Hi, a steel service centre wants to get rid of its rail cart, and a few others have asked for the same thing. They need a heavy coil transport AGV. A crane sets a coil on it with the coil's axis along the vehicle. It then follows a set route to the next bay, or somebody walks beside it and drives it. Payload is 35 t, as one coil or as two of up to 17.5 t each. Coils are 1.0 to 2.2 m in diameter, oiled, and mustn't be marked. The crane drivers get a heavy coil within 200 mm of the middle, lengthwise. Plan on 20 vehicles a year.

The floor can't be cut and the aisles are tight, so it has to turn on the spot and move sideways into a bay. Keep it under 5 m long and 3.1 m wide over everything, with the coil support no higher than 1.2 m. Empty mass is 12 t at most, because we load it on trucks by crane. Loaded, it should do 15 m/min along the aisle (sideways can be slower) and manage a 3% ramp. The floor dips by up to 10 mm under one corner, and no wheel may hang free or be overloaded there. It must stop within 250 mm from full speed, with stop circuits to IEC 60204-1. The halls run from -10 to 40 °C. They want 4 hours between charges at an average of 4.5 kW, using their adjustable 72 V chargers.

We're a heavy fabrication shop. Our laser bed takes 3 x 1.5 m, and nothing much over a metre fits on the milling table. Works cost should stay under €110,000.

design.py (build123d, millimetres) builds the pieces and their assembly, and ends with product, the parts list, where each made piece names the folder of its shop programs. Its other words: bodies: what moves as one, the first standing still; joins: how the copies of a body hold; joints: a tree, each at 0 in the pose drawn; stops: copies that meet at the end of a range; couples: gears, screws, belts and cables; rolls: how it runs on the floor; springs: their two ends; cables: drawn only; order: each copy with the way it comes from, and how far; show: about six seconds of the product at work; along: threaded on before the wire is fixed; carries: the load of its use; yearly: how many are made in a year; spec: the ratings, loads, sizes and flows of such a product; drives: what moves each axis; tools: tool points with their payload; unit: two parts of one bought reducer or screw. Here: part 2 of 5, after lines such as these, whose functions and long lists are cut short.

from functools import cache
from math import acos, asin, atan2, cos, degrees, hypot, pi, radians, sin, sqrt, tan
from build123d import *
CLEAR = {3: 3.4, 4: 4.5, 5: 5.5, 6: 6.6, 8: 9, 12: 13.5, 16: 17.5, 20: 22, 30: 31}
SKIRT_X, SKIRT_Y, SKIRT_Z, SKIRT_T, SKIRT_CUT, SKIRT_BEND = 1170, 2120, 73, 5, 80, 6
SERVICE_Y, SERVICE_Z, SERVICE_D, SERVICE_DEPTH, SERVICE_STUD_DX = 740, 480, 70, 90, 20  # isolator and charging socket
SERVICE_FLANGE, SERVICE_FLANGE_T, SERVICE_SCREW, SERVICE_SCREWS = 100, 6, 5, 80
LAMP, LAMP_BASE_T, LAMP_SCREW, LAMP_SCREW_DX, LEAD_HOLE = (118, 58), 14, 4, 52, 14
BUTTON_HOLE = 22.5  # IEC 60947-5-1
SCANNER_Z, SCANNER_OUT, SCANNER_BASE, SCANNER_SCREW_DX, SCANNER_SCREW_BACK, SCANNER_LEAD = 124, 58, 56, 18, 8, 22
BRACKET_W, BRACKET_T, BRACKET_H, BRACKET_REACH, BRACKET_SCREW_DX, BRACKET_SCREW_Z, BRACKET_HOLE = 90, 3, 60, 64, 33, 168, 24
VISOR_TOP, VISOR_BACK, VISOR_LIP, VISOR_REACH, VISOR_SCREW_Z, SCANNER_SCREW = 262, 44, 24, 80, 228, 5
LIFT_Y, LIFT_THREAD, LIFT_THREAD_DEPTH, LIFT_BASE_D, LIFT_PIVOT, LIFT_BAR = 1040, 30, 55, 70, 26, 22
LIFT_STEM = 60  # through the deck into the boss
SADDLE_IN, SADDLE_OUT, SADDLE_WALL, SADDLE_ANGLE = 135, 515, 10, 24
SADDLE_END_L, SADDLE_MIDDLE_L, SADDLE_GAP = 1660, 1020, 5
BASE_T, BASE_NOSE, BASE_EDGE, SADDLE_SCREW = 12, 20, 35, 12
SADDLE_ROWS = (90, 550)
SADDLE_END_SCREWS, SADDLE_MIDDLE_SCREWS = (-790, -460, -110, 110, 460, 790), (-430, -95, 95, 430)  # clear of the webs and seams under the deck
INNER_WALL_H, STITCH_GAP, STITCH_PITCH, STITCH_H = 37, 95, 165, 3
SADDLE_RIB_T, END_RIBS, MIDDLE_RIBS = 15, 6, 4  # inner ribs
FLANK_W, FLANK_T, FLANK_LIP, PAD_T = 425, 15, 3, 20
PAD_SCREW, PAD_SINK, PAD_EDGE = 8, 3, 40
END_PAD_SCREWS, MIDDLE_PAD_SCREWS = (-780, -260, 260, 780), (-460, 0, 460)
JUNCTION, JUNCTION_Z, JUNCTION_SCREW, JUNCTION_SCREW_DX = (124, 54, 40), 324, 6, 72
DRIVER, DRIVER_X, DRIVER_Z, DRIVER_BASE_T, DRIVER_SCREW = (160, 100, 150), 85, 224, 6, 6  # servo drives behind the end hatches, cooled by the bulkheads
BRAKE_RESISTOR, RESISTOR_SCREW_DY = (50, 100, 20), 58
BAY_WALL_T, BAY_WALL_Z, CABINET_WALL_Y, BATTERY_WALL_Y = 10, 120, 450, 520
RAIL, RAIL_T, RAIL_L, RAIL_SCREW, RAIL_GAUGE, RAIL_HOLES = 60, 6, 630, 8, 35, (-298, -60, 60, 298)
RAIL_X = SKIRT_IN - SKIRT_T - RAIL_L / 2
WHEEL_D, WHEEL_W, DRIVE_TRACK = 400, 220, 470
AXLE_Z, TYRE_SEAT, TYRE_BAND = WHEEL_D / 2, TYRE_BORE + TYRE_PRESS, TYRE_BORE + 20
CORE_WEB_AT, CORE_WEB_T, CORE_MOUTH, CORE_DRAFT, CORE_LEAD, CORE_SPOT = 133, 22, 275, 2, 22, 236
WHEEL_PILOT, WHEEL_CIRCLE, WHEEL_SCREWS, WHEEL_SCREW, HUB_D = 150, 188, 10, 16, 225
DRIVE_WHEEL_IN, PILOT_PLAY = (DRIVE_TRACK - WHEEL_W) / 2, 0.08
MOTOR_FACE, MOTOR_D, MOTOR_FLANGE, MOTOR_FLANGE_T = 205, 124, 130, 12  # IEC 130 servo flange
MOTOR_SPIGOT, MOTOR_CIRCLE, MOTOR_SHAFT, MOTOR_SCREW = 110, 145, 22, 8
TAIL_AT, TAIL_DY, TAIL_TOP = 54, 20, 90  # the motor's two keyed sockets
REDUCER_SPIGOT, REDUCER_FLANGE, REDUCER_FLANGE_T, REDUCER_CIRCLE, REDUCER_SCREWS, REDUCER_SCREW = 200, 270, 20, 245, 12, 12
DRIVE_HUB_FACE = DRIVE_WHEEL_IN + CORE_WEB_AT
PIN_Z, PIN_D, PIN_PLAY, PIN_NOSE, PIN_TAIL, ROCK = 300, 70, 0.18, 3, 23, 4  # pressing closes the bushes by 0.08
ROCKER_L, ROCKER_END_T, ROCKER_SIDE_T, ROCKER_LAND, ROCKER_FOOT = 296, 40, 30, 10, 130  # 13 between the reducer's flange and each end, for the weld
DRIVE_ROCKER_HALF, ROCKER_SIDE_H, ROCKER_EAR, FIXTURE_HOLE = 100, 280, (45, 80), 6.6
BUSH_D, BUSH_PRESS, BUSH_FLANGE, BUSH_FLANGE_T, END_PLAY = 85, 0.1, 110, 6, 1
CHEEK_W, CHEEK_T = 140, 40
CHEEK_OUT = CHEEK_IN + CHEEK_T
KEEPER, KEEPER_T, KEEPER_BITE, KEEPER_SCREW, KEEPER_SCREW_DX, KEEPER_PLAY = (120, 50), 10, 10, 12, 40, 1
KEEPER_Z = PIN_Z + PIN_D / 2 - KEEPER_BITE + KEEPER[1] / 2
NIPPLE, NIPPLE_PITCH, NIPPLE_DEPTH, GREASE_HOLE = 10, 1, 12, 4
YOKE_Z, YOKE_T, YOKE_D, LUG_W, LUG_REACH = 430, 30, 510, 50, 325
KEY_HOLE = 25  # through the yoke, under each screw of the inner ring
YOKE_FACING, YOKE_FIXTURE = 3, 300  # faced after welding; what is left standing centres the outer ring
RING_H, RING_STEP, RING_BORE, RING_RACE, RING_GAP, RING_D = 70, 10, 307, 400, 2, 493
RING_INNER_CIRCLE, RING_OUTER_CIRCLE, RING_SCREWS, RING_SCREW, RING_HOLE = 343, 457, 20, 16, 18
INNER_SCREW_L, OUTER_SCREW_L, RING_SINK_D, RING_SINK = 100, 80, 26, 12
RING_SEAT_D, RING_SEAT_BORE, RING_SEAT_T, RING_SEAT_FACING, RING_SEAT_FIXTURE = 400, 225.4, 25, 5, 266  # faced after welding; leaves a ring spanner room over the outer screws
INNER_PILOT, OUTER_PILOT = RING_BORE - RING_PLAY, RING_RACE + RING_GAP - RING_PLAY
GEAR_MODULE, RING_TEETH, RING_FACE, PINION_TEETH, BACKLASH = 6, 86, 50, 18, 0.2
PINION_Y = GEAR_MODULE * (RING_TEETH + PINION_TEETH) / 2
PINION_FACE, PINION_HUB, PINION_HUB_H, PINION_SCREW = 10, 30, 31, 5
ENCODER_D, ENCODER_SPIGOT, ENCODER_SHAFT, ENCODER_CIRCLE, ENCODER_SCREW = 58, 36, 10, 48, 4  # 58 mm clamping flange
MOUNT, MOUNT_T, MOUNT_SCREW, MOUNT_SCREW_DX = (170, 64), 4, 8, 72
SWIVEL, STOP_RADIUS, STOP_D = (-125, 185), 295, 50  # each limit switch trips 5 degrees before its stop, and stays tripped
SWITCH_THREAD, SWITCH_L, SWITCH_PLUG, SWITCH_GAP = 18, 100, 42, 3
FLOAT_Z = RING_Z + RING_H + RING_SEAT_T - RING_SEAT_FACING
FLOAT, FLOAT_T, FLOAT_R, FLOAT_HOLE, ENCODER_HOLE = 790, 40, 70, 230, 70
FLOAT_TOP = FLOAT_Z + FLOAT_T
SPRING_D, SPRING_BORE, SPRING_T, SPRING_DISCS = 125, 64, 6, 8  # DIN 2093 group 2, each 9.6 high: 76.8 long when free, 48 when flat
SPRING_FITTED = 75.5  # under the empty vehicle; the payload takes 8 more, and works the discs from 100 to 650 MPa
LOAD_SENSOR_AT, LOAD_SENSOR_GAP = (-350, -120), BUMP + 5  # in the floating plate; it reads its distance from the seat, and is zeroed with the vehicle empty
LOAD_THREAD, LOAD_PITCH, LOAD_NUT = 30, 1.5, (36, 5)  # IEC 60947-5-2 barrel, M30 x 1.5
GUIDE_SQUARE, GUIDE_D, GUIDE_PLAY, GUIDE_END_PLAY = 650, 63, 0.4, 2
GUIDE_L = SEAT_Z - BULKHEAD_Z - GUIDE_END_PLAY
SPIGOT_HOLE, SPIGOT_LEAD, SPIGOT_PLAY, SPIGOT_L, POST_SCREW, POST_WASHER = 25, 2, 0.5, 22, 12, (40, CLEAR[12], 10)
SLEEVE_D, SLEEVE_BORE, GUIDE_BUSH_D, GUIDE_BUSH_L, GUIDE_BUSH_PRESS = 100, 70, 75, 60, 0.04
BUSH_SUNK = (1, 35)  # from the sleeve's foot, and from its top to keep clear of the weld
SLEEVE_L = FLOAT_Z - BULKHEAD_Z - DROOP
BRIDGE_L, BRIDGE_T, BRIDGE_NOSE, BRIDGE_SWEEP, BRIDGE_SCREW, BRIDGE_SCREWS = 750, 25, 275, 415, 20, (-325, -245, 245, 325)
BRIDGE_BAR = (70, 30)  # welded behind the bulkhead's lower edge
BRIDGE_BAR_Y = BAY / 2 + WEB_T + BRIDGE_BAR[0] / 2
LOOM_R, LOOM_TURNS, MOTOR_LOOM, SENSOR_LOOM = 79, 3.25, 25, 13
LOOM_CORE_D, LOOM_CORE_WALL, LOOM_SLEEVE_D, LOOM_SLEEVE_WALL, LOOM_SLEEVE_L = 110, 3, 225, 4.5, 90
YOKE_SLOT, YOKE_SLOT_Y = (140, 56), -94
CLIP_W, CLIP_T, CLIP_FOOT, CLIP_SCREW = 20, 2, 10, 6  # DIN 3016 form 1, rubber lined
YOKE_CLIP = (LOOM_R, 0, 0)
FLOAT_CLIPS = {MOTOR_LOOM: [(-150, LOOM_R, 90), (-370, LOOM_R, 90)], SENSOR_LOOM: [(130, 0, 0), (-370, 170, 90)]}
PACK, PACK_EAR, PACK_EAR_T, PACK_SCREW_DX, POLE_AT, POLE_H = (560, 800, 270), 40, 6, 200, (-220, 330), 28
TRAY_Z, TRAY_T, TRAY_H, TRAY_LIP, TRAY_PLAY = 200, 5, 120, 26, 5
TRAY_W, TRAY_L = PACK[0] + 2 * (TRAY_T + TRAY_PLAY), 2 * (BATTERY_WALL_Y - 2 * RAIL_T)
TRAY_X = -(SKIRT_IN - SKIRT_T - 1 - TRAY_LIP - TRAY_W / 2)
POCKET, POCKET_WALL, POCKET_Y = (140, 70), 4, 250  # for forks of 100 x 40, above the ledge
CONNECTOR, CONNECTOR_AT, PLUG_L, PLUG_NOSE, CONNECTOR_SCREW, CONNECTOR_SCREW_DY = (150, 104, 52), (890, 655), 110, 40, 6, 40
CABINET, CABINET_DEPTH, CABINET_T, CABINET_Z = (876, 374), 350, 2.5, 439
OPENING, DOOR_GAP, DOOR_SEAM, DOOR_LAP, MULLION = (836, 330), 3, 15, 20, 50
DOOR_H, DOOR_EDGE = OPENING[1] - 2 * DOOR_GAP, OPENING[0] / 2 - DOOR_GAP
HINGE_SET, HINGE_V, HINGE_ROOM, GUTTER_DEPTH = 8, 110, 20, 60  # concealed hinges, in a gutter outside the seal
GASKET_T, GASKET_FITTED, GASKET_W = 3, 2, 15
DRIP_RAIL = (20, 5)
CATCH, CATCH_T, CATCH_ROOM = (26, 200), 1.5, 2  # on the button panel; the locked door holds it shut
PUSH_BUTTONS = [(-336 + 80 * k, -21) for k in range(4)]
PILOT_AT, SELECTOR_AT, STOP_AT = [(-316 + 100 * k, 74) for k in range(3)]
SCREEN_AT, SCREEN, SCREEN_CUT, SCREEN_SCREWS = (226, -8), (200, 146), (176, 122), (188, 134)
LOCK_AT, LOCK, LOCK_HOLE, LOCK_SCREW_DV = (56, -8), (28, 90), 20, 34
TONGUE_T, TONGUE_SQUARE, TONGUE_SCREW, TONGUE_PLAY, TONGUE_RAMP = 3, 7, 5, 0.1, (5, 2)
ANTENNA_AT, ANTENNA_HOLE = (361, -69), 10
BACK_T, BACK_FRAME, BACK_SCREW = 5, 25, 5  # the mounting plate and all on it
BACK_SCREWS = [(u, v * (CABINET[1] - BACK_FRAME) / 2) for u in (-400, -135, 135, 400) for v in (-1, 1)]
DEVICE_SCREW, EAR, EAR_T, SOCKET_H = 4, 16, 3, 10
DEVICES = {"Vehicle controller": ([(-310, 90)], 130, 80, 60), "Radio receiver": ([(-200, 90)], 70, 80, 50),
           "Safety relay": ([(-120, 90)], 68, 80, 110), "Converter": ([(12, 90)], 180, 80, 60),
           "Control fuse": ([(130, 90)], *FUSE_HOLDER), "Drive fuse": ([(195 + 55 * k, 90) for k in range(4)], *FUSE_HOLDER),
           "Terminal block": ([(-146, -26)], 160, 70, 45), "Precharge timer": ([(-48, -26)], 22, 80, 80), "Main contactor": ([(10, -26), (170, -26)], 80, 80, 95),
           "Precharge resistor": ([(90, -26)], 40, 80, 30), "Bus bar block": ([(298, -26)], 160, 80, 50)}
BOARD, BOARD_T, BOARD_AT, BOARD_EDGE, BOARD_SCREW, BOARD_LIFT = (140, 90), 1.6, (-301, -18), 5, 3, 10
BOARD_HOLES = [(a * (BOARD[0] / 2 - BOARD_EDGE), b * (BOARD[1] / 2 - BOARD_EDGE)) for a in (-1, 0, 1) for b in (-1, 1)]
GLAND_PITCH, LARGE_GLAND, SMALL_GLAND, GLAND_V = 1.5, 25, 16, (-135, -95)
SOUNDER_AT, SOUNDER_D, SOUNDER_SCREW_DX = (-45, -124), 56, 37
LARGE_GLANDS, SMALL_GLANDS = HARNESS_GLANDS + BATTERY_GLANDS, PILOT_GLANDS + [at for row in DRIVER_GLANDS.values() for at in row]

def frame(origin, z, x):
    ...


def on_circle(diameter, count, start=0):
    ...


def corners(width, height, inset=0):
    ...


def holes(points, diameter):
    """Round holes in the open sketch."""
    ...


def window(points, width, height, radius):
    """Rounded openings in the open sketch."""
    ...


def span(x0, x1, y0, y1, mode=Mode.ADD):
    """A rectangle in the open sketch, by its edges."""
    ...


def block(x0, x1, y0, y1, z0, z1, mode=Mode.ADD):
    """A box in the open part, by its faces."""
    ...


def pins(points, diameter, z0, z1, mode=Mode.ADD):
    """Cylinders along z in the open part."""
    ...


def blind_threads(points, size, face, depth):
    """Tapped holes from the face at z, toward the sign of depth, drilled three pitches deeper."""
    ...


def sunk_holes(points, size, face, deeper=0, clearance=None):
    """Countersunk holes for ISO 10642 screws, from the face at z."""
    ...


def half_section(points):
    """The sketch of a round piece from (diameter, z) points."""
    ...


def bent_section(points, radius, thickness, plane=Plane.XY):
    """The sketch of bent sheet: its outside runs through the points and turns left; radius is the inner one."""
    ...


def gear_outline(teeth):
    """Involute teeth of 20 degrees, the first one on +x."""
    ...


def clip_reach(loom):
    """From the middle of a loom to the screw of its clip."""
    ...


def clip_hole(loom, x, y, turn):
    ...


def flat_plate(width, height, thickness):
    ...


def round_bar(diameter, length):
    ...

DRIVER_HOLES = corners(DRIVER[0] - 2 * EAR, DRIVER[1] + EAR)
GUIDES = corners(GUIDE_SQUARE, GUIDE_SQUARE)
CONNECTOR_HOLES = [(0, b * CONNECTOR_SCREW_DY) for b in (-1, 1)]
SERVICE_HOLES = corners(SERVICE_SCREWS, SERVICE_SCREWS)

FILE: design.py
@cache
def make_scanner_bracket():
    """y is up from the scanner's foot, z out from the skirt."""
    with BuildPart() as bracket:
        outside = [(-BRACKET_T, BRACKET_REACH), (-BRACKET_T, 0), (BRACKET_H, 0)]
        extrude(bent_section(outside, BRACKET_T, BRACKET_T, Plane.YZ), BRACKET_W / 2, both=True)
        pins([(a * BRACKET_SCREW_DX, BRACKET_SCREW_Z - SCANNER_Z) for a in (-1, 1)], CLEAR[SCANNER_SCREW], 0, BRACKET_T, Mode.SUBTRACT)
        pins([(0, SCANNER_LEAD)], BRACKET_HOLE, 0, BRACKET_T, Mode.SUBTRACT)
        with Locations(*[frame((a * SCANNER_SCREW_DX, 0, SCANNER_OUT - SCANNER_SCREW_BACK), (0, 1, 0), (1, 0, 0)) for a in (-1, 1)]):
            Hole(CLEAR[SCANNER_SCREW] / 2, BRACKET_T)
    return bracket.part


@cache
def make_scanner_visor():
    """y is up from its top, z out from the skirt."""
    with BuildPart() as visor:
        outside = [(-VISOR_BACK, 0), (0, 0), (0, VISOR_REACH), (-VISOR_LIP, VISOR_REACH)]
        extrude(bent_section(outside, BRACKET_T, BRACKET_T, Plane.YZ), BRACKET_W / 2, both=True)
        pins([(a * BRACKET_SCREW_DX, VISOR_SCREW_Z - VISOR_TOP) for a in (-1, 1)], CLEAR[SCANNER_SCREW], 0, BRACKET_T, Mode.SUBTRACT)
    return visor.part


@cache
def make_laser_scanner():
    with BuildPart() as scanner:
        with BuildSketch():
            Circle(SCANNER_BASE / 2)
            span(-SCANNER_BASE / 2, SCANNER_BASE / 2, 0, SCANNER_BASE / 2)
        extrude(amount=48)
        with BuildSketch(Plane.XZ.offset(-12)):
            with Locations((-33, 44), (33, 44)):
                RectangleRounded(22, 30, 9)
                RectangleRounded(10, 18, 4, mode=Mode.SUBTRACT)
        extrude(amount=5)  # guard loops
        blind_threads([(a * SCANNER_SCREW_DX, SCANNER_SCREW_BACK) for a in (-1, 1)], SCANNER_SCREW, 0, 10)
    return scanner.part


@cache
def make_scanner_window():
    with BuildPart() as pane:
        revolve(half_section([(0, 48), (40, 48), (42, 100), (38, 104), (0, 104)]), Axis.Z)
    return pane.part


@cache
def make_lamp_base():
    with BuildPart() as base:
        with BuildSketch():
            SlotOverall(*LAMP)
        extrude(amount=LAMP_BASE_T)
        chamfer(base.edges().group_by(Axis.Z)[-1], 3)
        pins([(a * LAMP_SCREW_DX, 0) for a in (-1, 1)], CLEAR[LAMP_SCREW], 0, LAMP_BASE_T, Mode.SUBTRACT)
    return base.part


@cache
def make_lamp_lens():
    with BuildPart() as lens:
        with BuildSketch(Plane.XY.offset(LAMP_BASE_T)):
            SlotOverall(LAMP[0] - 24, LAMP[1] - 12)
        extrude(amount=24)
        fillet(lens.edges().group_by(Axis.Z)[-1], 19)
    return lens.part


@cache
def make_lifting_point():
    with BuildPart() as point:
        with BuildSketch(Plane.YZ):
            Polygon((-36, 0), (46, 0), (46, 24), (10, 50), (-14, 50), (-36, 14), align=None)
            fillet(vertices().filter_by_position(Axis.Y, 1, 60), 12)
            holes([(0, LIFT_PIVOT)], LIFT_BAR + 1)
        extrude(amount=22, both=True)
        pins([(0, 0)], LIFT_BASE_D, 0, 10)
        pins([(0, 0)], LIFT_THREAD, -LIFT_STEM, 0)
    return point.part


@cache
def make_lifting_ring():
    """Its bar lies on x; the bow points to +y."""
    with BuildPart() as ring:
        with BuildLine() as path:
            FilletPolyline((-40, 58), (-40, 0), (40, 0), (40, 58), radius=16)
            ThreePointArc((40, 58), (0, 98), (-40, 58))
        with BuildSketch(Plane.YZ):
            Circle(LIFT_BAR / 2)
        sweep(path=path.wire())
    return ring.part


# Keyed sockets: two lamps, stop button, harness; side edge, end edge, scanner, guide sensor
JUNCTION_SOCKETS = [(30 * k - 45, v) for v in (13, -13) for k in range(4)]


@cache
def make_junction_box():
    width, height, depth = JUNCTION
    with BuildPart() as box:
        with BuildSketch():
            RectangleRounded(width, height, 8)
        extrude(amount=depth)
        with BuildSketch():
            RectangleRounded(2 * JUNCTION_SCREW_DX + 20, 24, 6)
            holes([(a * JUNCTION_SCREW_DX, 0) for a in (-1, 1)], CLEAR[JUNCTION_SCREW])
        extrude(amount=4)
        pins(JUNCTION_SOCKETS, 18, depth, depth + SOCKET_H)
    return box.part


# Keyed sockets (u, v, diameter): two motors and their encoders; swivel encoder, limit switches, load sensor; plus, minus, safe torque off, logic, brakes; braking resistor
DRIVER_SOCKETS = ([(u, 32, size) for u, size in ((-60, 26), (-30, 20), (60, 26), (30, 20))] + [(u, 0, 14) for u in (-45, -15, 15, 45)]
                  + [(30 * k - 60, -32, size) for k, size in enumerate((20, 20, 14, 14, 14))] + [(0, 32, 14)])
RESISTOR_HOLES = [(0, b * RESISTOR_SCREW_DY) for b in (-1, 1)]
ON_DRIVER = frame((0, DRIVER[1] / 2, DRIVER[2] / 2), (0, 1, 0), (-1, 0, 0))  # its top, y toward the sockets


@cache
def make_servo_drive():
    width, height, depth = DRIVER
    with BuildPart() as drive:
        with BuildSketch():
            RectangleRounded(width, height + 2 * EAR, 6)
            holes(DRIVER_HOLES, CLEAR[DRIVER_SCREW])
        extrude(amount=DRIVER_BASE_T)
        with BuildSketch():
            RectangleRounded(width, height, 6)
        extrude(amount=depth)
        with Locations(*[(side * width / 2, 0, z) for side in (-1, 1) for z in range(16, depth - 10, 12)]):
            Box(20, height, 7, mode=Mode.SUBTRACT)  # between the cooling fins
        for u, v, size in DRIVER_SOCKETS:
            pins([(u, v)], size, depth, depth + SOCKET_H)
        with Locations(*[ON_DRIVER * Pos(*at) for at in RESISTOR_HOLES]):
            Hole(DEVICE_SCREW / 2, 3 * DEVICE_SCREW)
    return drive.part


@cache
def make_braking_resistor():
    width, length, height = BRAKE_RESISTOR
    with BuildPart() as resistor:
        with BuildSketch():
            RectangleRounded(width, length + 2 * EAR, 3)
            holes(RESISTOR_HOLES, CLEAR[DEVICE_SCREW])
        extrude(amount=EAR_T)
        block(-width / 2, width / 2, -length / 2, length / 2, 0, height)
        with Locations((0, 0, height)), GridLocations(8, 0, 5, 1):
            Box(3, length, 4, mode=Mode.SUBTRACT)  # between the ribs
    return resistor.part


# ---------------------------------------------------------------- saddle

def flank_height(x):
    """The underside of the flank above the base plate."""
    return INNER_WALL_H + (x - SADDLE_IN) * tan(radians(SADDLE_ANGLE))


OUTER_WALL_H = flank_height(SADDLE_OUT - SADDLE_WALL)


def saddle_base(length, stations, nose):
    half = (SADDLE_ROWS[1] - SADDLE_ROWS[0]) / 2
    with BuildPart() as base:
        with BuildSketch():
            span(-half - BASE_EDGE, half + BASE_EDGE, -length / 2, length / 2 + nose)
            holes([(side * half, y) for side in (-1, 1) for y in stations], CLEAR[SADDLE_SCREW])
        extrude(amount=BASE_T)
    return base.part


def saddle_wall(length, height, stitched):
    """stitched: the heights of the edges that show gaps between their stitch welds."""
    with BuildPart() as wall:
        with BuildSketch():
            span(-length / 2, length / 2, 0, height)
            with Locations(*[(0, z) for z in stitched]), GridLocations(STITCH_PITCH, 0, length // STITCH_PITCH, 1):
                Rectangle(STITCH_GAP, 2 * STITCH_H, mode=Mode.SUBTRACT)
        extrude(amount=SADDLE_WALL)
    return wall.part


def pad_holes(stations):
    return [(x, y) for x in (PAD_EDGE, FLANK_W - PAD_EDGE) for y in stations]


def flank(length, stations):
    with BuildPart() as plate:
        with BuildSketch():
            span(0, FLANK_W, -length / 2, length / 2)
            holes(pad_holes(stations), PAD_SCREW)
        extrude(amount=FLANK_T)
    return plate.part


def pad(length, stations):
    with BuildPart() as rubber:
        with BuildSketch():
            span(0, FLANK_W, -length / 2, length / 2)
        extrude(amount=PAD_T)
        sunk_holes(pad_holes(stations), PAD_SCREW, PAD_T, PAD_SINK)
    return rubber.part


@cache
def make_end_base():
    return saddle_base(SADDLE_END_L, SADDLE_END_SCREWS, BASE_NOSE)


@cache
def make_middle_base():
    return saddle_base(SADDLE_MIDDLE_L, SADDLE_MIDDLE_SCREWS, 0)


@cache
def make_end_outer_wall():
    return saddle_wall(SADDLE_END_L, OUTER_WALL_H, (0, OUTER_WALL_H))


@cache
def make_middle_outer_wall():
    return saddle_wall(SADDLE_MIDDLE_L, OUTER_WALL_H, (0, OUTER_WALL_H))


@cache
def make_end_inner_wall():
    return saddle_wall(SADDLE_END_L, INNER_WALL_H, (0,))


@cache
def make_middle_inner_wall():
    return saddle_wall(SADDLE_MIDDLE_L, INNER_WALL_H, (0,))


@cache
def make_saddle_rib():
    inner, outer = SADDLE_IN + SADDLE_WALL, SADDLE_OUT - SADDLE_WALL
    with BuildPart() as rib:
        with BuildSketch():
            Polygon((inner, 0), (outer, 0), (outer, flank_height(outer)), (inner, flank_height(inner)), align=None)
            with Locations(((inner + outer) / 2, 0)), GridLocations(STITCH_PITCH, 0, 2, 1):
                Rectangle(STITCH_GAP, 2 * STITCH_H, mode=Mode.SUBTRACT)  # between the stitch welds
        extrude(amount=SADDLE_RIB_T)
    return rib.part


@cache
def make_end_flank():
    return flank(SADDLE_END_L, END_PAD_SCREWS)


@cache
def make_middle_flank():
    return flank(SADDLE_MIDDLE_L, MIDDLE_PAD_SCREWS)


@cache
def make_end_pad():
    return pad(SADDLE_END_L, END_PAD_SCREWS)


@cache
def make_middle_pad():
    return pad(SADDLE_MIDDLE_L, MIDDLE_PAD_SCREWS)


# ---------------------------------------------------------------- suspension and swivel

def lug_at(angle):
    """Where the lug crosses the stop circle when the module has swivelled so far."""
    return -STOP_RADIUS * sin(radians(angle)), STOP_RADIUS * cos(radians(angle))


SWITCHES = [lug_at(angle) for angle in SWIVEL]
SWIVEL_STOPS = [lug_at(angle + way * degrees(asin((LUG_W + STOP_D) / 2 / STOP_RADIUS))) for angle, way in zip(SWIVEL, (-1, 1))]
INNER_RING_HOLES = on_circle(RING_INNER_CIRCLE, RING_SCREWS, 180 / RING_SCREWS)
OUTER_RING_HOLES = on_circle(RING_OUTER_CIRCLE, RING_SCREWS, 180 / RING_SCREWS)
MOUNT_HOLES = [(a * MOUNT_SCREW_DX, 0) for a in (-1, 1)]
ENCODER_HOLES = on_circle(ENCODER_CIRCLE, 3)


@cache
def make_floating_plate():
    with BuildPart() as plate:
        with BuildSketch():
            RectangleRounded(FLOAT, FLOAT, FLOAT_R)
            holes([(0, 0)], FLOAT_HOLE)
            holes(INNER_RING_HOLES, RING_SCREW)
            holes(GUIDES, GUIDE_BUSH_D + 4)
            holes(SWITCHES, SWITCH_THREAD)
            holes([LOAD_SENSOR_AT], LOAD_THREAD)
            holes([(0, PINION_Y)], ENCODER_HOLE)
        extrude(amount=FLOAT_T)
        blind_threads([(x, PINION_Y) for x, _ in MOUNT_HOLES], MOUNT_SCREW, 0, 18)
        blind_threads([clip_hole(loom, *clip) for loom, clips in FLOAT_CLIPS.items() for clip in clips], CLIP_SCREW, FLOAT_T, -2 * CLIP_SCREW)
    return plate.part


def pilot(diameter, foot, top):
    """What facing leaves standing to centre a ring, with its lead-in: (diameter, z) points."""
    return [(diameter, foot), (diameter, top - 1), (diameter - 2, top)]


RING_SEAT_FIXTURE_HOLES, YOKE_FIXTURE_HOLES = on_circle(RING_SEAT_FIXTURE, 6), on_circle(YOKE_FIXTURE, 6)


@cache
def make_ring_seat():
    """z = 0 is the face that is welded to the floating plate."""
    face = RING_SEAT_T - RING_SEAT_FACING
    with BuildPart() as seat:
        revolve(half_section([(RING_SEAT_BORE, 0), (RING_SEAT_D, 0), (RING_SEAT_D, face), *pilot(INNER_PILOT, face, RING_SEAT_T), (RING_SEAT_BORE, RING_SEAT_T)]), Axis.Z)
        pins(INNER_RING_HOLES, CLEAR[RING_SCREW], 0, face, Mode.SUBTRACT)
        pins(RING_SEAT_FIXTURE_HOLES, FIXTURE_HOLE, 0, RING_SEAT_T, Mode.SUBTRACT)
    return seat.part


@cache
def make_swivel_stop():
    return round_bar(STOP_D, FLOAT_Z - YOKE_Z - 5)


def post_end(outside):
    """From the tip of a guide post's spigot to its running face: (diameter, distance from the shoulder)."""
    spigot = SPIGOT_HOLE - SPIGOT_PLAY
    return [(spigot - 4, -SPIGOT_L), (spigot, 2 - SPIGOT_L), (spigot, 0), (GUIDE_D - 4, 0), (outside, (outside - GUIDE_D + 4) / 2)]


@cache
def make_guide_post():
    end = [(0, -SPIGOT_L), *post_end(GUIDE_D - GUIDE_PLAY)]
    with BuildPart() as guide:
        revolve(half_section(end + [(d, GUIDE_L - z) for d, z in reversed(end)]), Axis.Z)
        blind_threads([(0, 0)], POST_SCREW, -SPIGOT_L, 2 * POST_SCREW)
    return guide.part


@cache
def make_post_washer():
    outside, bore, thickness = POST_WASHER
    with BuildPart() as washer:
        with BuildSketch():
            Circle(outside / 2)
            holes([(0, 0)], bore)
        extrude(amount=thickness)
    return washer.part


def sleeve_seats():
    """The bore from the foot, then from the top: (diameter, z)."""
    seat = lambda sunk: [(GUIDE_BUSH_D + 2, sunk - 1), (GUIDE_BUSH_D, sunk), (GUIDE_BUSH_D, sunk + GUIDE_BUSH_L), (SLEEVE_BORE, sunk + GUIDE_BUSH_L)]
    return seat(BUSH_SUNK[0]), [(GUIDE_BUSH_D + 2, SLEEVE_L), *[(d, SLEEVE_L - z) for d, z in seat(BUSH_SUNK[1])]]


@cache
def make_guide_sleeve():
    foot, top = sleeve_seats()
    with BuildPart() as sleeve:
        revolve(half_section([(SLEEVE_D, 0), *foot, *reversed(top), (SLEEVE_D, SLEEVE_L)]), Axis.Z)
    return sleeve.part


@cache
def make_guide_bridge():
    """Its origin is on the swivel's axis."""
    with BuildPart() as bridge:
        with BuildSketch() as outline:
            span(-BRIDGE_L / 2, BRIDGE_L / 2, BRIDGE_NOSE, BRIDGE_BAR_Y + BRIDGE_BAR[0] / 2)
            fillet(outline.vertices(), 20)
            holes([(0, 0)], 2 * BRIDGE_SWEEP)  # the wheels swing past
            holes([(x, y) for x, y in GUIDES if y > 0], SPIGOT_HOLE)
            holes([(x, BRIDGE_BAR_Y) for x in BRIDGE_SCREWS], CLEAR[BRIDGE_SCREW])
        extrude(amount=BRIDGE_T)
    return bridge.part


def flanged_bush(bore, outside, length, flange, flange_t):
    """The half section, flange on z = 0, with lead-ins at both mouths and on the nose."""
    return [(bore + 2, 0), (flange, 0), (flange, flange_t), (outside, flange_t), (outside, length - 1), (outside - 2, length),
            (bore + 2, length), (bore, length - 1), (bore, 1)]


@cache
def make_guide_bush():
    with BuildPart() as bush:
        with BuildSketch():
            Circle((GUIDE_BUSH_D + GUIDE_BUSH_PRESS) / 2)
            holes([(0, 0)], GUIDE_D)
        extrude(amount=GUIDE_BUSH_L)
        chamfer(bush.edges().filter_by(GeomType.CIRCLE).group_by(Axis.Z)[-1], 1)  # leads into the sleeve
        chamfer(bush.edges().filter_by(GeomType.CIRCLE).group_by(Axis.Z)[0].sort_by(SortBy.RADIUS)[0], 1)
    return bush.part


@cache
def make_disc_spring_stack():
    step, land = SPRING_FITTED / SPRING_DISCS, 4
    with BuildPart() as stack:
        for k in range(SPRING_DISCS):
            outer, inner = (k * step + (step - SPRING_T) * high for high in (k % 2, 1 - k % 2))
            under = [(SPRING_BORE, inner), (SPRING_BORE + land, inner), (SPRING_D - land, outer), (SPRING_D, outer)]
            revolve(half_section(under + [(d, z + SPRING_T) for d, z in reversed(under)]), Axis.Z)
    return stack.part


def raceway(play):
    with BuildSketch(Plane.XZ) as balls:
        with Locations((RING_RACE / 2, RING_H / 2)):
            RegularPolygon(14 + play, 4)
    return balls.sketch


@cache
def make_inner_ring():
    with BuildPart() as ring:
        pins([(0, 0)], RING_RACE - RING_GAP, RING_STEP, RING_H)
        pins([(0, 0)], RING_BORE, RING_STEP, RING_H, Mode.SUBTRACT)
        revolve(raceway(0), Axis.Z)  # the row of balls
        pins(INNER_RING_HOLES, RING_HOLE, RING_STEP, RING_H, Mode.SUBTRACT)
        pins(INNER_RING_HOLES, RING_SINK_D, RING_STEP, RING_STEP + RING_SINK, Mode.SUBTRACT)
    return ring.part


@cache
def make_outer_ring():
    top = RING_H - RING_STEP
    with BuildPart() as ring:
        pins([(0, 0)], RING_D, 0, top)
        extrude(Rot(0, 0, 90) * gear_outline(RING_TEETH), RING_FACE, dir=(0, 0, 1))
        pins([(0, 0)], RING_RACE + RING_GAP, 0, top, Mode.SUBTRACT)
        revolve(raceway(0.1), Axis.Z, mode=Mode.SUBTRACT)
        pins(OUTER_RING_HOLES, RING_HOLE, 0, top, Mode.SUBTRACT)
    return ring.part


@cache
def make_encoder_mount():
    with BuildPart() as mount:
        with BuildSketch():
            RectangleRounded(*MOUNT, 8)
            holes([(0, 0)], ENCODER_SPIGOT + 0.4)
            holes(ENCODER_HOLES, CLEAR[ENCODER_SCREW])
            holes(MOUNT_HOLES, CLEAR[MOUNT_SCREW] + 1)  # room to set the backlash
        extrude(amount=MOUNT_T)
    return mount.part


@cache
def make_swivel_encoder():
    with BuildPart() as encoder:
        pins([(0, 0)], ENCODER_D, 0, 56)
        pins([(0, 0)], ENCODER_SPIGOT, -10, 0)
        pins([(0, 0)], ENCODER_SHAFT + 0.06, -10, 30, Mode.SUBTRACT)
        blind_threads(ENCODER_HOLES, ENCODER_SCREW, 0, 8)
        pins([(0, -14)], 14, 56, 62)  # M12 socket
    return encoder.part


@cache
def make_encoder_shaft():
    with BuildPart() as shaft:
        pins([(0, 0)], ENCODER_SHAFT - 0.02, -30, 29.9)
        block(ENCODER_SHAFT / 2 - 1, ENCODER_SHAFT, -5, 5, -30, -12, Mode.SUBTRACT)
    return shaft.part


PINION_SCREW_Z = PINION_FACE + PINION_HUB_H - 2 * PINION_SCREW


@cache
def make_encoder_pinion():
    with BuildPart() as pinion:
        extrude(gear_outline(PINION_TEETH), PINION_FACE, dir=(0, 0, 1))
        pins([(0, 0)], PINION_HUB, PINION_FACE, PINION_FACE + PINION_HUB_H)
        Hole(ENCODER_SHAFT / 2)
        with Locations(frame((PINION_HUB / 2, 0, PINION_SCREW_Z), (1, 0, 0), (0, 1, 0))):
            Hole(PINION_SCREW / 2, PINION_HUB / 2)
    return pinion.part


@cache
def make_inductive_sensor(size):
    with BuildPart() as sensor:
        pins([(0, 0)], size, 0, SWITCH_L)
        pins([(0, 0)], 14.5, SWITCH_L, SWITCH_L + SWITCH_PLUG)
    return sensor.part


@cache
def make_switch_nut():
    return hex_nut(SWITCH_THREAD, 24, 4)


@cache
def make_load_sensor_nut():
    return hex_nut(LOAD_THREAD, *LOAD_NUT)


def round_tube(diameter, wall, length):
    with BuildPart() as tube:
        with BuildSketch():
            Circle(diameter / 2)
            holes([(0, 0)], diameter - 2 * wall)
        extrude(amount=length)
    return tube.part


@cache
def make_loom_core():
    return round_tube(LOOM_CORE_D, LOOM_CORE_WALL, FLOAT_TOP + MOTOR_LOOM - YOKE_Z - YOKE_T)


@cache
def make_loom_sleeve():
    return round_tube(LOOM_SLEEVE_D, LOOM_SLEEVE_WALL, LOOM_SLEEVE_L)


@cache
def make_loom_clip(loom):
    """The loom runs along y; the foot points to +x."""
    outside = loom / 2 + CLIP_T
    with BuildPart() as clip:
        with BuildSketch(Plane.XZ):
            span(0, clip_reach(loom) + CLIP_FOOT, 0, CLIP_T)
            with Locations((0, outside)):
                Circle(outside)
            holes([(0, outside)], loom)
        extrude(amount=CLIP_W / 2, both=True)
        pins([(clip_reach(loom), 0)], CLEAR[CLIP_SCREW], 0, CLIP_T, Mode.SUBTRACT)
    return clip.part

# ---------------------------------------------------------------- yoke and rockers

KEEPER_HOLES = [(a * KEEPER_SCREW_DX, 0) for a in (-1, 1)]
REDUCER_HOLES = on_circle(REDUCER_CIRCLE, REDUCER_SCREWS, 180 / REDUCER_SCREWS)


@cache
def make_yoke_plate():
    face = YOKE_T - YOKE_FACING
    with BuildPart() as plate:
        with BuildSketch():
            Circle(YOKE_D / 2)
            span(-LUG_W / 2, LUG_W / 2, 0, LUG_REACH)
            holes(OUTER_RING_HOLES, RING_SCREW)
        extrude(amount=face)
        revolve(half_section([(0, face), *pilot(OUTER_PILOT, face, YOKE_T), (0, YOKE_T)]), Axis.Z)
        with BuildSketch():
            with Locations((0, YOKE_SLOT_Y)):
                SlotOverall(*YOKE_SLOT)
        extrude(amount=YOKE_T, mode=Mode.SUBTRACT)
        pins(INNER_RING_HOLES, KEY_HOLE, 0, YOKE_T, Mode.SUBTRACT)
        pins(YOKE_FIXTURE_HOLES, FIXTURE_HOLE, 0, YOKE_T, Mode.SUBTRACT)
        blind_threads([clip_hole(MOTOR_LOOM, *YOKE_CLIP)], CLIP_SCREW, YOKE_T, -2 * CLIP_SCREW)
    return plate.part


@cache
def make_yoke_cheek():
    with BuildPart() as cheek:
        with BuildSketch():
            Circle(CHEEK_W / 2)
            span(-CHEEK_W / 2, CHEEK_W / 2, 0, YOKE_Z - PIN_Z)
            holes([(0, 0)], PIN_D)
            holes([(x, KEEPER_Z - PIN_Z) for x, _ in KEEPER_HOLES], KEEPER_SCREW)
        extrude(amount=CHEEK_T)
        chamfer([e for e in cheek.edges().filter_by(GeomType.CIRCLE).group_by(Axis.Z)[-1] if e.radius == PIN_D / 2], 1)
    return cheek.part


ROCKER_END_FIXTURE = [(a * (DRIVE_ROCKER_HALF - ROCKER_SIDE_T - 14), y) for a in (-1, 1) for y in (ROCKER_FOOT - PIN_Z + 30, 75)]
DRIVE_SIDE_FIXTURE = [(a * 115, 115) for a in (-1, 1)]


@cache
def make_drive_rocker_end():
    """Its two ears meet the yoke plate flat at the ends of the tilt."""
    width, (near, far) = DRIVE_ROCKER_HALF + ROCKER_LAND, ROCKER_EAR
    ear = lambda x: (YOKE_Z - PIN_Z) / cos(radians(ROCK)) - x * tan(radians(ROCK))
    side = [(width, ROCKER_FOOT - PIN_Z), (width, 60), (far, ear(far)), (near, ear(near)), (near - 15, 105)]
    with BuildPart() as end:
        with BuildSketch():
            Polygon(*side, *[(-x, y) for x, y in reversed(side)], align=None)
            holes([(0, 0)], BUSH_D)
            holes(ROCKER_END_FIXTURE, FIXTURE_HOLE)
        extrude(amount=ROCKER_END_T)
        chamfer([e for e in end.edges().filter_by(GeomType.CIRCLE).group_by(Axis.Z)[-1] if e.radius == BUSH_D / 2], 1)
    return end.part


@cache
def make_drive_rocker_side():
    half, top, foot = ROCKER_L / 2, ROCKER_SIDE_H / 2, ROCKER_FOOT - AXLE_Z + ROCKER_LAND
    with BuildPart() as side:
        with BuildSketch():
            Polygon((-half, top), (-half, foot), (foot, -top), (-foot, -top), (half, foot), (half, top), align=None)
            holes([(0, 0)], REDUCER_SPIGOT)
            holes(REDUCER_HOLES, REDUCER_SCREW)
            holes(DRIVE_SIDE_FIXTURE, FIXTURE_HOLE)
        extrude(amount=ROCKER_SIDE_T)
        chamfer([e for e in side.edges().filter_by(GeomType.CIRCLE).group_by(Axis.Z)[-1] if e.radius == REDUCER_SPIGOT / 2], 1)
    return side.part


@cache
def make_rocker_bush():
    with BuildPart() as bush:
        revolve(half_section(flanged_bush(PIN_D, BUSH_D + BUSH_PRESS, ROCKER_END_T + BUSH_FLANGE_T, BUSH_FLANGE, BUSH_FLANGE_T)), Axis.Z)
    return bush.part


PIN_ENDS = (-CHEEK_OUT - PIN_NOSE, CHEEK_OUT + PIN_TAIL)
GREASE_AT = ROCKER_L / 2 + 28
GREASE_END = GREASE_AT - 5


@cache
def make_rocker_pin():
    """Along z; the keeper's slot is on +y."""
    with BuildPart() as pin:
        pins([(0, 0)], PIN_D - PIN_PLAY, *PIN_ENDS)
        chamfer(pin.edges().filter_by(GeomType.CIRCLE), 2)
        block(-PIN_D, PIN_D, PIN_D / 2 - KEEPER_BITE, PIN_D, CHEEK_OUT - KEEPER_PLAY / 2, CHEEK_OUT + KEEPER_T + KEEPER_PLAY / 2, Mode.SUBTRACT)
        for end, way in zip(PIN_ENDS, (1, -1)):
            pins([(0, 0)], NIPPLE, end, end + way * NIPPLE_DEPTH, Mode.SUBTRACT)
            pins([(0, 0)], NIPPLE - NIPPLE_PITCH, end, -way * GREASE_END, Mode.SUBTRACT)
            with Locations(frame((PIN_D / 2, 0, -way * GREASE_AT), (1, 0, 0), (0, 1, 0))):
                Hole(GREASE_HOLE / 2, PIN_D / 2)
    return pin.part


@cache
def make_keeper_plate():
    with BuildPart() as keeper:
        with BuildSketch():
            RectangleRounded(*KEEPER, 4)
            holes(KEEPER_HOLES, CLEAR[KEEPER_SCREW])
        extrude(amount=KEEPER_T)
    return keeper.part


@cache
def make_grease_nipple():
    with BuildPart() as nipple:
        with BuildSketch():
            RegularPolygon(5.5, 6, major_radius=False)
        extrude(amount=4)
        revolve(half_section([(0, -6), (NIPPLE, -6), (NIPPLE, 0), (5, 0), (5, 7), (6.5, 9), (4, 11), (0, 11)]), Axis.Z)
    return nipple.part


# ---------------------------------------------------------------- wheels and drives

WHEEL_HOLES = on_circle(WHEEL_CIRCLE, WHEEL_SCREWS)
MOTOR_HOLES = on_circle(MOTOR_CIRCLE, 4, 45)
CORE_STOCK = 3


def core_bore(depth):
    """The cast inside of the wheel core, so far in from either end."""
    return CORE_MOUTH - 2 * depth * tan(radians(CORE_DRAFT))


def core_inside():
    """The cast faces on each side of the web, from the mouth to the spot face: (diameter, z)."""
    near, far = CORE_WEB_AT - CORE_STOCK, CORE_WEB_AT + CORE_WEB_T + CORE_STOCK
    return ([(CORE_MOUTH, 0), (core_bore(near - 10), near - 10), (core_bore(near) - 20, near), (CORE_SPOT, near)],
            [(CORE_MOUTH, WHEEL_W), (core_bore(WHEEL_W - far - 10), far + 10), (core_bore(WHEEL_W - far) - 20, far), (CORE_SPOT, far)])


def core_turned():
    """The tyre's lead-in and its seat, each from its own end, and the hub's face and pilot: (diameter, z)."""
    seat, lead = TYRE_SEAT, WHEEL_W - CORE_LEAD
    return ([(TYRE_SEAT - 3, WHEEL_W), (TYRE_SEAT - 1, WHEEL_W - 1), (TYRE_SEAT - 1, lead), (seat, lead - 2)], [(seat - 2, 0), (seat, 1)],
            [(CORE_SPOT, CORE_WEB_AT), (WHEEL_PILOT + 2, CORE_WEB_AT), (WHEEL_PILOT, CORE_WEB_AT + 1)])


@cache
def make_wheel_core():
    (inner, outer), (lead_in, seat, pilot) = core_inside(), core_turned()
    near, far = CORE_WEB_AT, CORE_WEB_AT + CORE_WEB_T
    with BuildPart() as core:
        revolve(half_section([*inner, *pilot, (WHEEL_PILOT, far), (CORE_SPOT, far), *reversed(outer), *lead_in, *reversed(seat)]), Axis.Z)
        pins(WHEEL_HOLES, CLEAR[WHEEL_SCREW], near, far, Mode.SUBTRACT)
    return core.part


@cache
def make_tyre_band():
    with BuildPart() as band:
        with BuildSketch():
            Circle(TYRE_BAND / 2)
            holes([(0, 0)], TYRE_SEAT - 0.08)
        extrude(amount=WHEEL_W)
    return band.part


@cache
def make_tyre():
    with BuildPart() as tyre:
        revolve(half_section([(TYRE_BAND, 0), (WHEEL_D, 6), (WHEEL_D, WHEEL_W - 6), (TYRE_BAND, WHEEL_W)]), Axis.Z)
        fillet(tyre.edges().filter_by(GeomType.CIRCLE).group_by(SortBy.RADIUS)[-1], 6)
    return tyre.part


@cache
def make_motor_stator():
    back = MOTOR_FACE - MOTOR_FLANGE_T
    with BuildPart() as stator:
        with BuildSketch(Plane.XY.offset(back)):
            Rectangle(MOTOR_FLANGE, MOTOR_FLANGE)
            Circle(82.5, mode=Mode.INTERSECT)
            holes(MOTOR_HOLES, CLEAR[MOTOR_SCREW])
        extrude(amount=MOTOR_FLANGE_T)
        pins([(0, 0)], MOTOR_D, 72, back)
        pins([(0, 0)], MOTOR_SPIGOT - 0.04, MOTOR_FACE, MOTOR_FACE + 5)
        pins([(0, 0)], 72, 88, 186, Mode.SUBTRACT)
        pins([(0, 0)], 25.06, 72, MOTOR_FACE + 5, Mode.SUBTRACT)
    return stator.part


@cache
def make_motor_brake():
    with BuildPart() as brake:
        pins([(0, 0)], MOTOR_D, 32, 72)
        for side, size in ((-1, 22), (1, 18)):  # sockets: power, and encoder with brake
            with Locations(frame((side * TAIL_DY, (TAIL_TOP + 50) / 2, TAIL_AT), (0, 1, 0), (1, 0, 0))):
                Cylinder(size / 2, TAIL_TOP - 50)
        pins([(0, 0)], 90.6, 40, 50.3, Mode.SUBTRACT)
        pins([(0, 0)], 26, 32, 72, Mode.SUBTRACT)
    return brake.part


@cache
def make_motor_encoder():
    with BuildPart() as encoder:
        revolve(half_section([(0, 5), (84, 5), (90, 8), (90, 32), (52, 32), (52, 14), (0, 14)]), Axis.Z)
    return encoder.part


@cache
def make_motor_rotor():
    tip = MOTOR_FACE + 48
    section = [(0, 20), (48, 20), (48, 22), (12, 22), (12, 32), (25, 32), (25, 40.2), (90, 40.2), (90, 50), (25, 50), (25, 88.1), (35, 88.1), (35, 92),
               (70, 92), (70, 182), (35, 182), (35, 185.9), (25, 185.9), (25, MOTOR_FACE + 5), (MOTOR_SHAFT, MOTOR_FACE + 5), (MOTOR_SHAFT, tip), (0, tip)]
    with BuildPart() as rotor:
        revolve(half_section(section), Axis.Z)
        block(-3, 3, 0, MOTOR_SHAFT / 2 + 2.5, MOTOR_FACE + 12, tip - 3)  # DIN 6885 key
    return rotor.part


@cache
def make_reducer_spindle():
    face, wall = DRIVE_ROCKER_HALF, MOTOR_FACE + 20
    spigot = REDUCER_SPIGOT - PILOT_PLAY
    section = [(170, face - 12), (spigot - 2, face - 12), (spigot, face - 11), (spigot, face), (REDUCER_FLANGE, face), (REDUCER_FLANGE, face + REDUCER_FLANGE_T),
               (200, face + REDUCER_FLANGE_T), (200, 178), (210, 183), (200, 188), (200, wall), (120, wall), (120, 285), (130, 290), (120, 295), (120, 305),
               (20.06, 305), (20.06, 262), (52, 262), (52, MOTOR_FACE + 6), (MOTOR_SPIGOT, MOTOR_FACE + 6), (MOTOR_SPIGOT, MOTOR_FACE), (170, MOTOR_FACE)]
    with BuildPart() as spindle:
        revolve(half_section(section), Axis.Z)
        pins(REDUCER_HOLES, CLEAR[REDUCER_SCREW], face, face + REDUCER_FLANGE_T, Mode.SUBTRACT)
        pins(MOTOR_HOLES, MOTOR_SCREW, MOTOR_FACE, MOTOR_FACE + 16, Mode.SUBTRACT)
    return spindle.part


@cache
def make_reducer_hub():
    wall, pilot = MOTOR_FACE + 21, WHEEL_PILOT - PILOT_PLAY
    section = [(200.1, 160), (HUB_D, 160), (HUB_D, DRIVE_HUB_FACE), (pilot, DRIVE_HUB_FACE), (pilot, 331), (pilot - 8, 335), (0, 335), (0, 327), (120.1, 327),
               (120.1, 295.05), (130.2, 290), (120.1, 284.95), (120.1, wall), (200.1, wall), (200.1, 188.05), (210.2, 183), (200.1, 177.95)]
    with BuildPart() as hub:
        revolve(half_section(section), Axis.Z)
        pins(WHEEL_HOLES, WHEEL_SCREW, DRIVE_HUB_FACE - 27, DRIVE_HUB_FACE, Mode.SUBTRACT)
    return hub.part


@cache
def make_reducer_sun():
    mouth = MOTOR_FACE + 8
    with BuildPart() as sun:
        revolve(half_section([(MOTOR_SHAFT, mouth), (46, mouth), (46, 261.9), (20, 261.9), (20, 305.1), (30, 305.1), (30, 326), (0, 326), (0, 256), (MOTOR_SHAFT, 256)]), Axis.Z)
        block(-3, 3, 0, MOTOR_SHAFT / 2 + 2.8, mouth, 256, Mode.SUBTRACT)
    return sun.part


# ---------------------------------------------------------------- battery

TRAY_SCREW_X = -(RAIL_X + RAIL_HOLES[-1]) - TRAY_X
PACK_HOLES = [(a * PACK_SCREW_DX, b * (PACK[1] + PACK_EAR) / 2) for a in (-1, 1) for b in (-1, 1)]


@cache
def make_battery_tray():
    with BuildPart() as tray:
        outside = [(-TRAY_L / 2, TRAY_H), (-TRAY_L / 2, 0), (TRAY_L / 2, 0), (TRAY_L / 2, TRAY_H)]
        extrude(bent_section(outside, TRAY_T, TRAY_T, Plane.YZ.offset(TRAY_W / 2)), TRAY_W + TRAY_LIP, dir=(-1, 0, 0))
        pins([(TRAY_SCREW_X, side * (BATTERY_WALL_Y - RAIL_GAUGE)) for side in (-1, 1)], CLEAR[RAIL_SCREW], 0, TRAY_T, Mode.SUBTRACT)
        pins(PACK_HOLES, CLEAR[RAIL_SCREW], 0, TRAY_T, Mode.SUBTRACT)
    return tray.part


@cache
def make_tray_wall():
    with BuildPart() as wall:
        with BuildSketch() as outline:
            span(-TRAY_L / 2 + TRAY_T, TRAY_L / 2 - TRAY_T, TRAY_T, TRAY_H)
            chamfer(outline.vertices().group_by(Axis.Y)[0], 2 * TRAY_T)
        extrude(amount=TRAY_T)
    return wall.part


@cache
def make_fork_pocket():
    width, height = POCKET
    with BuildPart() as pocket:
        with BuildSketch(Plane.YZ):
            RectangleRounded(width, height, 2 * POCKET_WALL)
            window([(0, 0)], width - 2 * POCKET_WALL, height - 2 * POCKET_WALL, POCKET_WALL)
        extrude(amount=TRAY_W / 2, both=True)
    return pocket.part


@cache
def make_traction_battery():
    width, length, height = PACK
    with BuildPart() as pack:
        with BuildSketch():
            RectangleRounded(width - 2 * PACK_EAR, length + 2 * PACK_EAR, 10)
            holes(PACK_HOLES, CLEAR[RAIL_SCREW])
        extrude(amount=PACK_EAR_T)
        with BuildSketch():
            RectangleRounded(width, length, 10)
        extrude(amount=height)
        with BuildSketch(Plane.XY.offset(height)):
            with Locations(*[(POLE_AT[0], end * POLE_AT[1]) for end in (-1, 1)]):
                RectangleRounded(50, 50, 8)  # pole covers
            with Locations((POLE_AT[0], 0)):
                Circle(10)  # socket of the cell management
        extrude(amount=POLE_H)
    return pack.part


@cache
def make_battery_socket():
    """Its mouth is at +x."""
    length, width, height = CONNECTOR
    with BuildPart() as socket:
        block(-length / 2, length / 2, -width / 2, width / 2, 0, height)
        block(length / 2 - PLUG_NOSE, length / 2, 6 - width / 2, width / 2 - 6, 6, height - 6, Mode.SUBTRACT)
        with Locations(*[(x, y, height) for x, y in CONNECTOR_HOLES]):
            CounterBoreHole(CLEAR[CONNECTOR_SCREW] / 2, 6, height - 12)
    return socket.part


@cache
def make_battery_plug():
    length, width, height = CONNECTOR
    with BuildPart() as plug:
        block(length / 2, length / 2 + PLUG_L, -width / 2, width / 2, 2, height)
        block(length / 2 - PLUG_NOSE, length / 2, 6 - width / 2, width / 2 - 6, 6, height - 6)
        with BuildSketch(Plane.XY.offset(height)):
            span(length / 2 + PLUG_L - 30, length / 2 + PLUG_L - 10, -width / 2, width / 2)
        extrude(amount=36)  # handle
        block(length / 2, length / 2 + PLUG_L, 10 - width / 2, width / 2 - 10, height, height + 24, Mode.SUBTRACT)
    return plug.part


def threaded_stem(size, length):
    pins([(0, 0)], size, -length, 0)


def service_unit(isolator):
    """Its flange lies on the skirt; behind it stand two M10 studs for the leads' lugs."""
    with BuildPart() as unit:
        with BuildSketch():
            RectangleRounded(SERVICE_FLANGE, SERVICE_FLANGE, 8)
            holes(SERVICE_HOLES, CLEAR[SERVICE_SCREW])
        extrude(amount=SERVICE_FLANGE_T)
        pins([(0, 0)], SERVICE_D, 20 - SERVICE_DEPTH, 14 if isolator else 36)
        pins([(side * SERVICE_STUD_DX, 0) for side in (-1, 1)], 10, -SERVICE_DEPTH, 0)
        if isolator:
            block(-9, 9, -34, 34, 14, 40)  # handle
        else:
            pins([(0, 0)], SERVICE_D + 6, 36, 42)  # spring lid
            block(-14, 14, SERVICE_D / 2 - 4, SERVICE_D / 2 + 10, 26, 42)
    return unit.part


@cache
def make_battery_isolator():
    return service_unit(True)


@cache
def make_charging_socket():
    return service_unit(False)


def hex_nut(size, across, height):
    with BuildPart() as nut:
        with BuildSketch():
            RegularPolygon(across / 2, 6, major_radius=False)
            holes([(0, 0)], size)
        extrude(amount=height)
    return nut.part


# ---------------------------------------------------------------- cabinet: x is u, y is v, z points out of its front

CABINET_INNER = (CABINET[0] - 2 * CABINET_T, CABINET[1] - 2 * CABINET_T)
CABINET_SCREWS = [(side * (CABINET_WALL_Y - RAIL_GAUGE), RAIL_X + x - SKIRT_X) for side in (-1, 1) for x in RAIL_HOLES[2:]]
HINGE_U, LOCK_GRIP = DOOR_EDGE - HINGE_SET, 2 * CABINET_T + GASKET_FITTED + TONGUE_PLAY
SEAL_U, STOP_BACK = HINGE_U - HINGE_ROOM, -2 * CABINET_T - GASKET_FITTED
TONGUE_BACK = -LOCK_GRIP - TONGUE_T
DOOR_SWING = degrees(atan2(HINGE_SET + DOOR_GAP, HINGE_SET) + acos(HINGE_SET / hypot(HINGE_SET + DOOR_GAP, HINGE_SET)))
OPERATORS = [*PUSH_BUTTONS, PILOT_AT, SELECTOR_AT, STOP_AT]
SCREEN_HOLES = [(SCREEN_AT[0] + u, SCREEN_AT[1] + v) for u, v in corners(*SCREEN_SCREWS)]
LOCK_HOLES = [(LOCK_AT[0], LOCK_AT[1] + b * LOCK_SCREW_DV) for b in (-1, 1)]
SOUNDER_HOLES = [(SOUNDER_AT[0] + a * SOUNDER_SCREW_DX, SOUNDER_AT[1]) for a in (-1, 1)]
BOARD_POSTS = [(BOARD_AT[0] + u, BOARD_AT[1] + v) for u, v in BOARD_HOLES]
DEVICE_HOLES = [(u, v + b * (height + EAR) / 2) for centres, _, height, _ in DEVICES.values() for u, v in centres for b in (-1, 1)]


@cache
def make_cabinet_shell():
    """Closed all round: its walls shed the 75 W inside at 10 K."""
    u, v = CABINET[0] / 2, CABINET[1] / 2
    with BuildPart() as shell:
        outside = [(-u, v - CABINET_T), (-u, -v), (u, -v), (u, v - CABINET_T)]
        extrude(bent_section(outside, CABINET_T, CABINET_T, Plane.XY.offset(-CABINET_T)), CABINET_DEPTH - CABINET_T, dir=(0, 0, -1))
        with Locations(*[frame((x, -v, z), (0, 1, 0), (1, 0, 0)) for x, z in CABINET_SCREWS]):
            Hole(CLEAR[RAIL_SCREW] / 2, CABINET_T)
    return shell.part


@cache
def make_cabinet_roof():
    return flat_plate(CABINET[0], CABINET_DEPTH - CABINET_T, CABINET_T)


@cache
def make_cabinet_front():
    with BuildPart() as front:
        with BuildSketch():
            RectangleRounded(*CABINET, 3)
            window([(0, 0)], *OPENING, 3)
        extrude(amount=CABINET_T)
    return front.part


@cache
def make_drip_rail():
    return flat_plate(CABINET[0], *DRIP_RAIL)


def sealed_openings():
    """Behind the button panel and the door, in the open sketch."""
    u, v = SEAL_U - GASKET_W, OPENING[1] / 2 - DOOR_LAP
    span(-u, DOOR_SEAM - MULLION / 2, -v, v, Mode.SUBTRACT)
    span(DOOR_SEAM + MULLION / 2, u, -v, v, Mode.SUBTRACT)


@cache
def make_door_stop():
    with BuildPart() as stop:
        with BuildSketch():
            RectangleRounded(*CABINET_INNER, 3)
            sealed_openings()
            heel = OPENING[0] / 2 + DOOR_GAP
            for u0, u1 in ((-heel, -SEAL_U), (SEAL_U, heel)):
                span(u0, u1, -OPENING[1] / 2, OPENING[1] / 2, Mode.SUBTRACT)  # each leaf's heel swings in here
        extrude(amount=CABINET_T)
    return stop.part


@cache
def make_door_gasket():
    with BuildPart() as gasket:
        with BuildSketch():
            span(-SEAL_U, SEAL_U, -DOOR_H / 2, DOOR_H / 2)
            sealed_openings()
            window([(DOOR_SEAM, 0)], CATCH[0] + 2 * CATCH_ROOM, CATCH[1] + 2 * CATCH_ROOM, CATCH_ROOM)
        extrude(amount=GASKET_T)
    return gasket.part


@cache
def make_hinge_gutter():
    """Welded all round, it shuts the hinges' slit off from the inside."""
    side = SEAL_U - CABINET_T
    outside = [(side, STOP_BACK), (side, -GUTTER_DEPTH), (CABINET_INNER[0] / 2, -GUTTER_DEPTH)]
    with BuildPart() as gutter:
        extrude(bent_section(outside, CABINET_T, CABINET_T, Plane.XZ.offset(-CABINET_INNER[1] / 2)), CABINET_INNER[1] - CABINET_T, dir=(0, -1, 0))
    return gutter.part


@cache
def make_cabinet_back_frame():
    with BuildPart() as back:
        with BuildSketch():
            RectangleRounded(*CABINET, 3)
            window([(0, 0)], CABINET[0] - 2 * BACK_FRAME, CABINET[1] - 2 * BACK_FRAME, 5)
            holes(BACK_SCREWS, BACK_SCREW)
        extrude(amount=BACK_T)
    return back.part


@cache
def make_mounting_plate():
    with BuildPart() as plate:
        with BuildSketch():
            RectangleRounded(*CABINET, 3)
            holes(BACK_SCREWS, CLEAR[BACK_SCREW])
            holes(DEVICE_HOLES + SOUNDER_HOLES, DEVICE_SCREW)
            holes(BOARD_POSTS, BOARD_SCREW)
            holes(LARGE_GLANDS, LARGE_GLAND)
            holes(SMALL_GLANDS, SMALL_GLAND)
            holes([SOUNDER_AT], 10)
        extrude(amount=BACK_T)
    return plate.part


@cache
def make_button_panel():
    with BuildPart() as panel:
        with BuildSketch() as outline:
            span(-DOOR_EDGE, DOOR_SEAM - DOOR_GAP / 2, -DOOR_H / 2, DOOR_H / 2)
            fillet(outline.vertices(), 2)
            holes(OPERATORS, BUTTON_HOLE)
        extrude(amount=CABINET_T)
    return panel.part


@cache
def make_catch_strip():
    with BuildPart() as strip:
        with BuildSketch():
            RectangleRounded(*CATCH, 2)
        extrude(amount=CATCH_T)
    return strip.part


@cache
def make_cabinet_door():
    with BuildPart() as door:
        with BuildSketch() as outline:
            span(DOOR_SEAM + DOOR_GAP / 2, DOOR_EDGE, -DOOR_H / 2, DOOR_H / 2)
            fillet(outline.vertices(), 2)
            window([SCREEN_AT], *SCREEN_CUT, 2)
            holes(SCREEN_HOLES + LOCK_HOLES, CLEAR[DEVICE_SCREW])
            holes([LOCK_AT], LOCK_HOLE + 0.5)
            holes([ANTENNA_AT], ANTENNA_HOLE + 0.5)
        extrude(amount=CABINET_T)
    return door.part


@cache
def make_hinge_bracket():
    """The hinge's pin is the y axis."""
    wall = CABINET_INNER[0] / 2 - HINGE_U
    with BuildPart() as bracket:
        for y0, y1 in ((-20, -10.1), (10.1, 20)):
            block(-4, -1, y0, y1, -19, 0)
            with Locations((0, (y0 + y1) / 2, 0)):
                Cylinder(4.5, y1 - y0, rotation=(90, 0, 0))
        Cylinder(2.5, 40, rotation=(90, 0, 0))
        block(-4, wall, -20, 20, -19, -16)
        block(wall - 3, wall, -20, 20, -45, -16)
    return bracket.part


@cache
def make_hinge_leaf():
    back = HINGE_SET - CABINET_T
    with BuildPart() as leaf:
        Cylinder(5, 20, rotation=(90, 0, 0))
        block(-18, 0, -10, 10, back - 3, back)
        Cylinder(2.55, 20, rotation=(90, 0, 0), mode=Mode.SUBTRACT)
    return leaf.part


@cache
def make_door_lock():
    with BuildPart() as lock:
        with BuildSketch():
            RectangleRounded(*LOCK, 6)
        extrude(amount=8)
        threaded_stem(LOCK_HOLE, LOCK_GRIP - 0.1)
        pins([(0, 0)], 12.1, -LOCK_GRIP, 8, Mode.SUBTRACT)
        pins([(0, b * LOCK_SCREW_DV) for b in (-1, 1)], DEVICE_SCREW, 0, 7, Mode.SUBTRACT)
    return lock.part


@cache
def make_lock_barrel():
    half = TONGUE_SQUARE / 2
    with BuildPart() as barrel:
        pins([(0, 0)], 12, -LOCK_GRIP, 8.1)
        pins([(0, 0)], 18, 8.1, 11)
        block(-9, 9, -1.5, 1.5, 9, 11, Mode.SUBTRACT)
        block(-half, half, -half, half, TONGUE_BACK + 0.2, -LOCK_GRIP)
        pins([(0, 0)], TONGUE_SCREW, TONGUE_BACK, TONGUE_BACK + 12, Mode.SUBTRACT)
    return barrel.part


@cache
def make_lock_tongue():
    """Its ramps draw the door onto the gasket."""
    (run, rise), half = TONGUE_RAMP, (TONGUE_SQUARE + 0.1) / 2
    with BuildPart() as tongue:
        with BuildSketch():
            span(-34, 10, -10, 10)
        extrude(amount=TONGUE_T)
        face = tongue.faces().sort_by(Axis.Z)[-1]
        chamfer(face.edges(), run, rise, reference=face)
        block(-half, half, -half, half, 0, TONGUE_T, Mode.SUBTRACT)
    return tongue.part


@cache
def make_touch_screen():
    with BuildPart() as screen:
        with BuildSketch():
            RectangleRounded(*SCREEN, 5)
        extrude(amount=9)
        block(-SCREEN_CUT[0] / 2 + 1.5, SCREEN_CUT[0] / 2 - 1.5, -SCREEN_CUT[1] / 2 + 1.5, SCREEN_CUT[1] / 2 - 1.5, -32, 0)
        block(-77, 77, -43, 43, 7, 9, Mode.SUBTRACT)
        pins(corners(*SCREEN_SCREWS), DEVICE_SCREW, 0, 7, Mode.SUBTRACT)
    return screen.part


@cache
def make_screen_glass():
    return flat_plate(154, 86, 1.5)
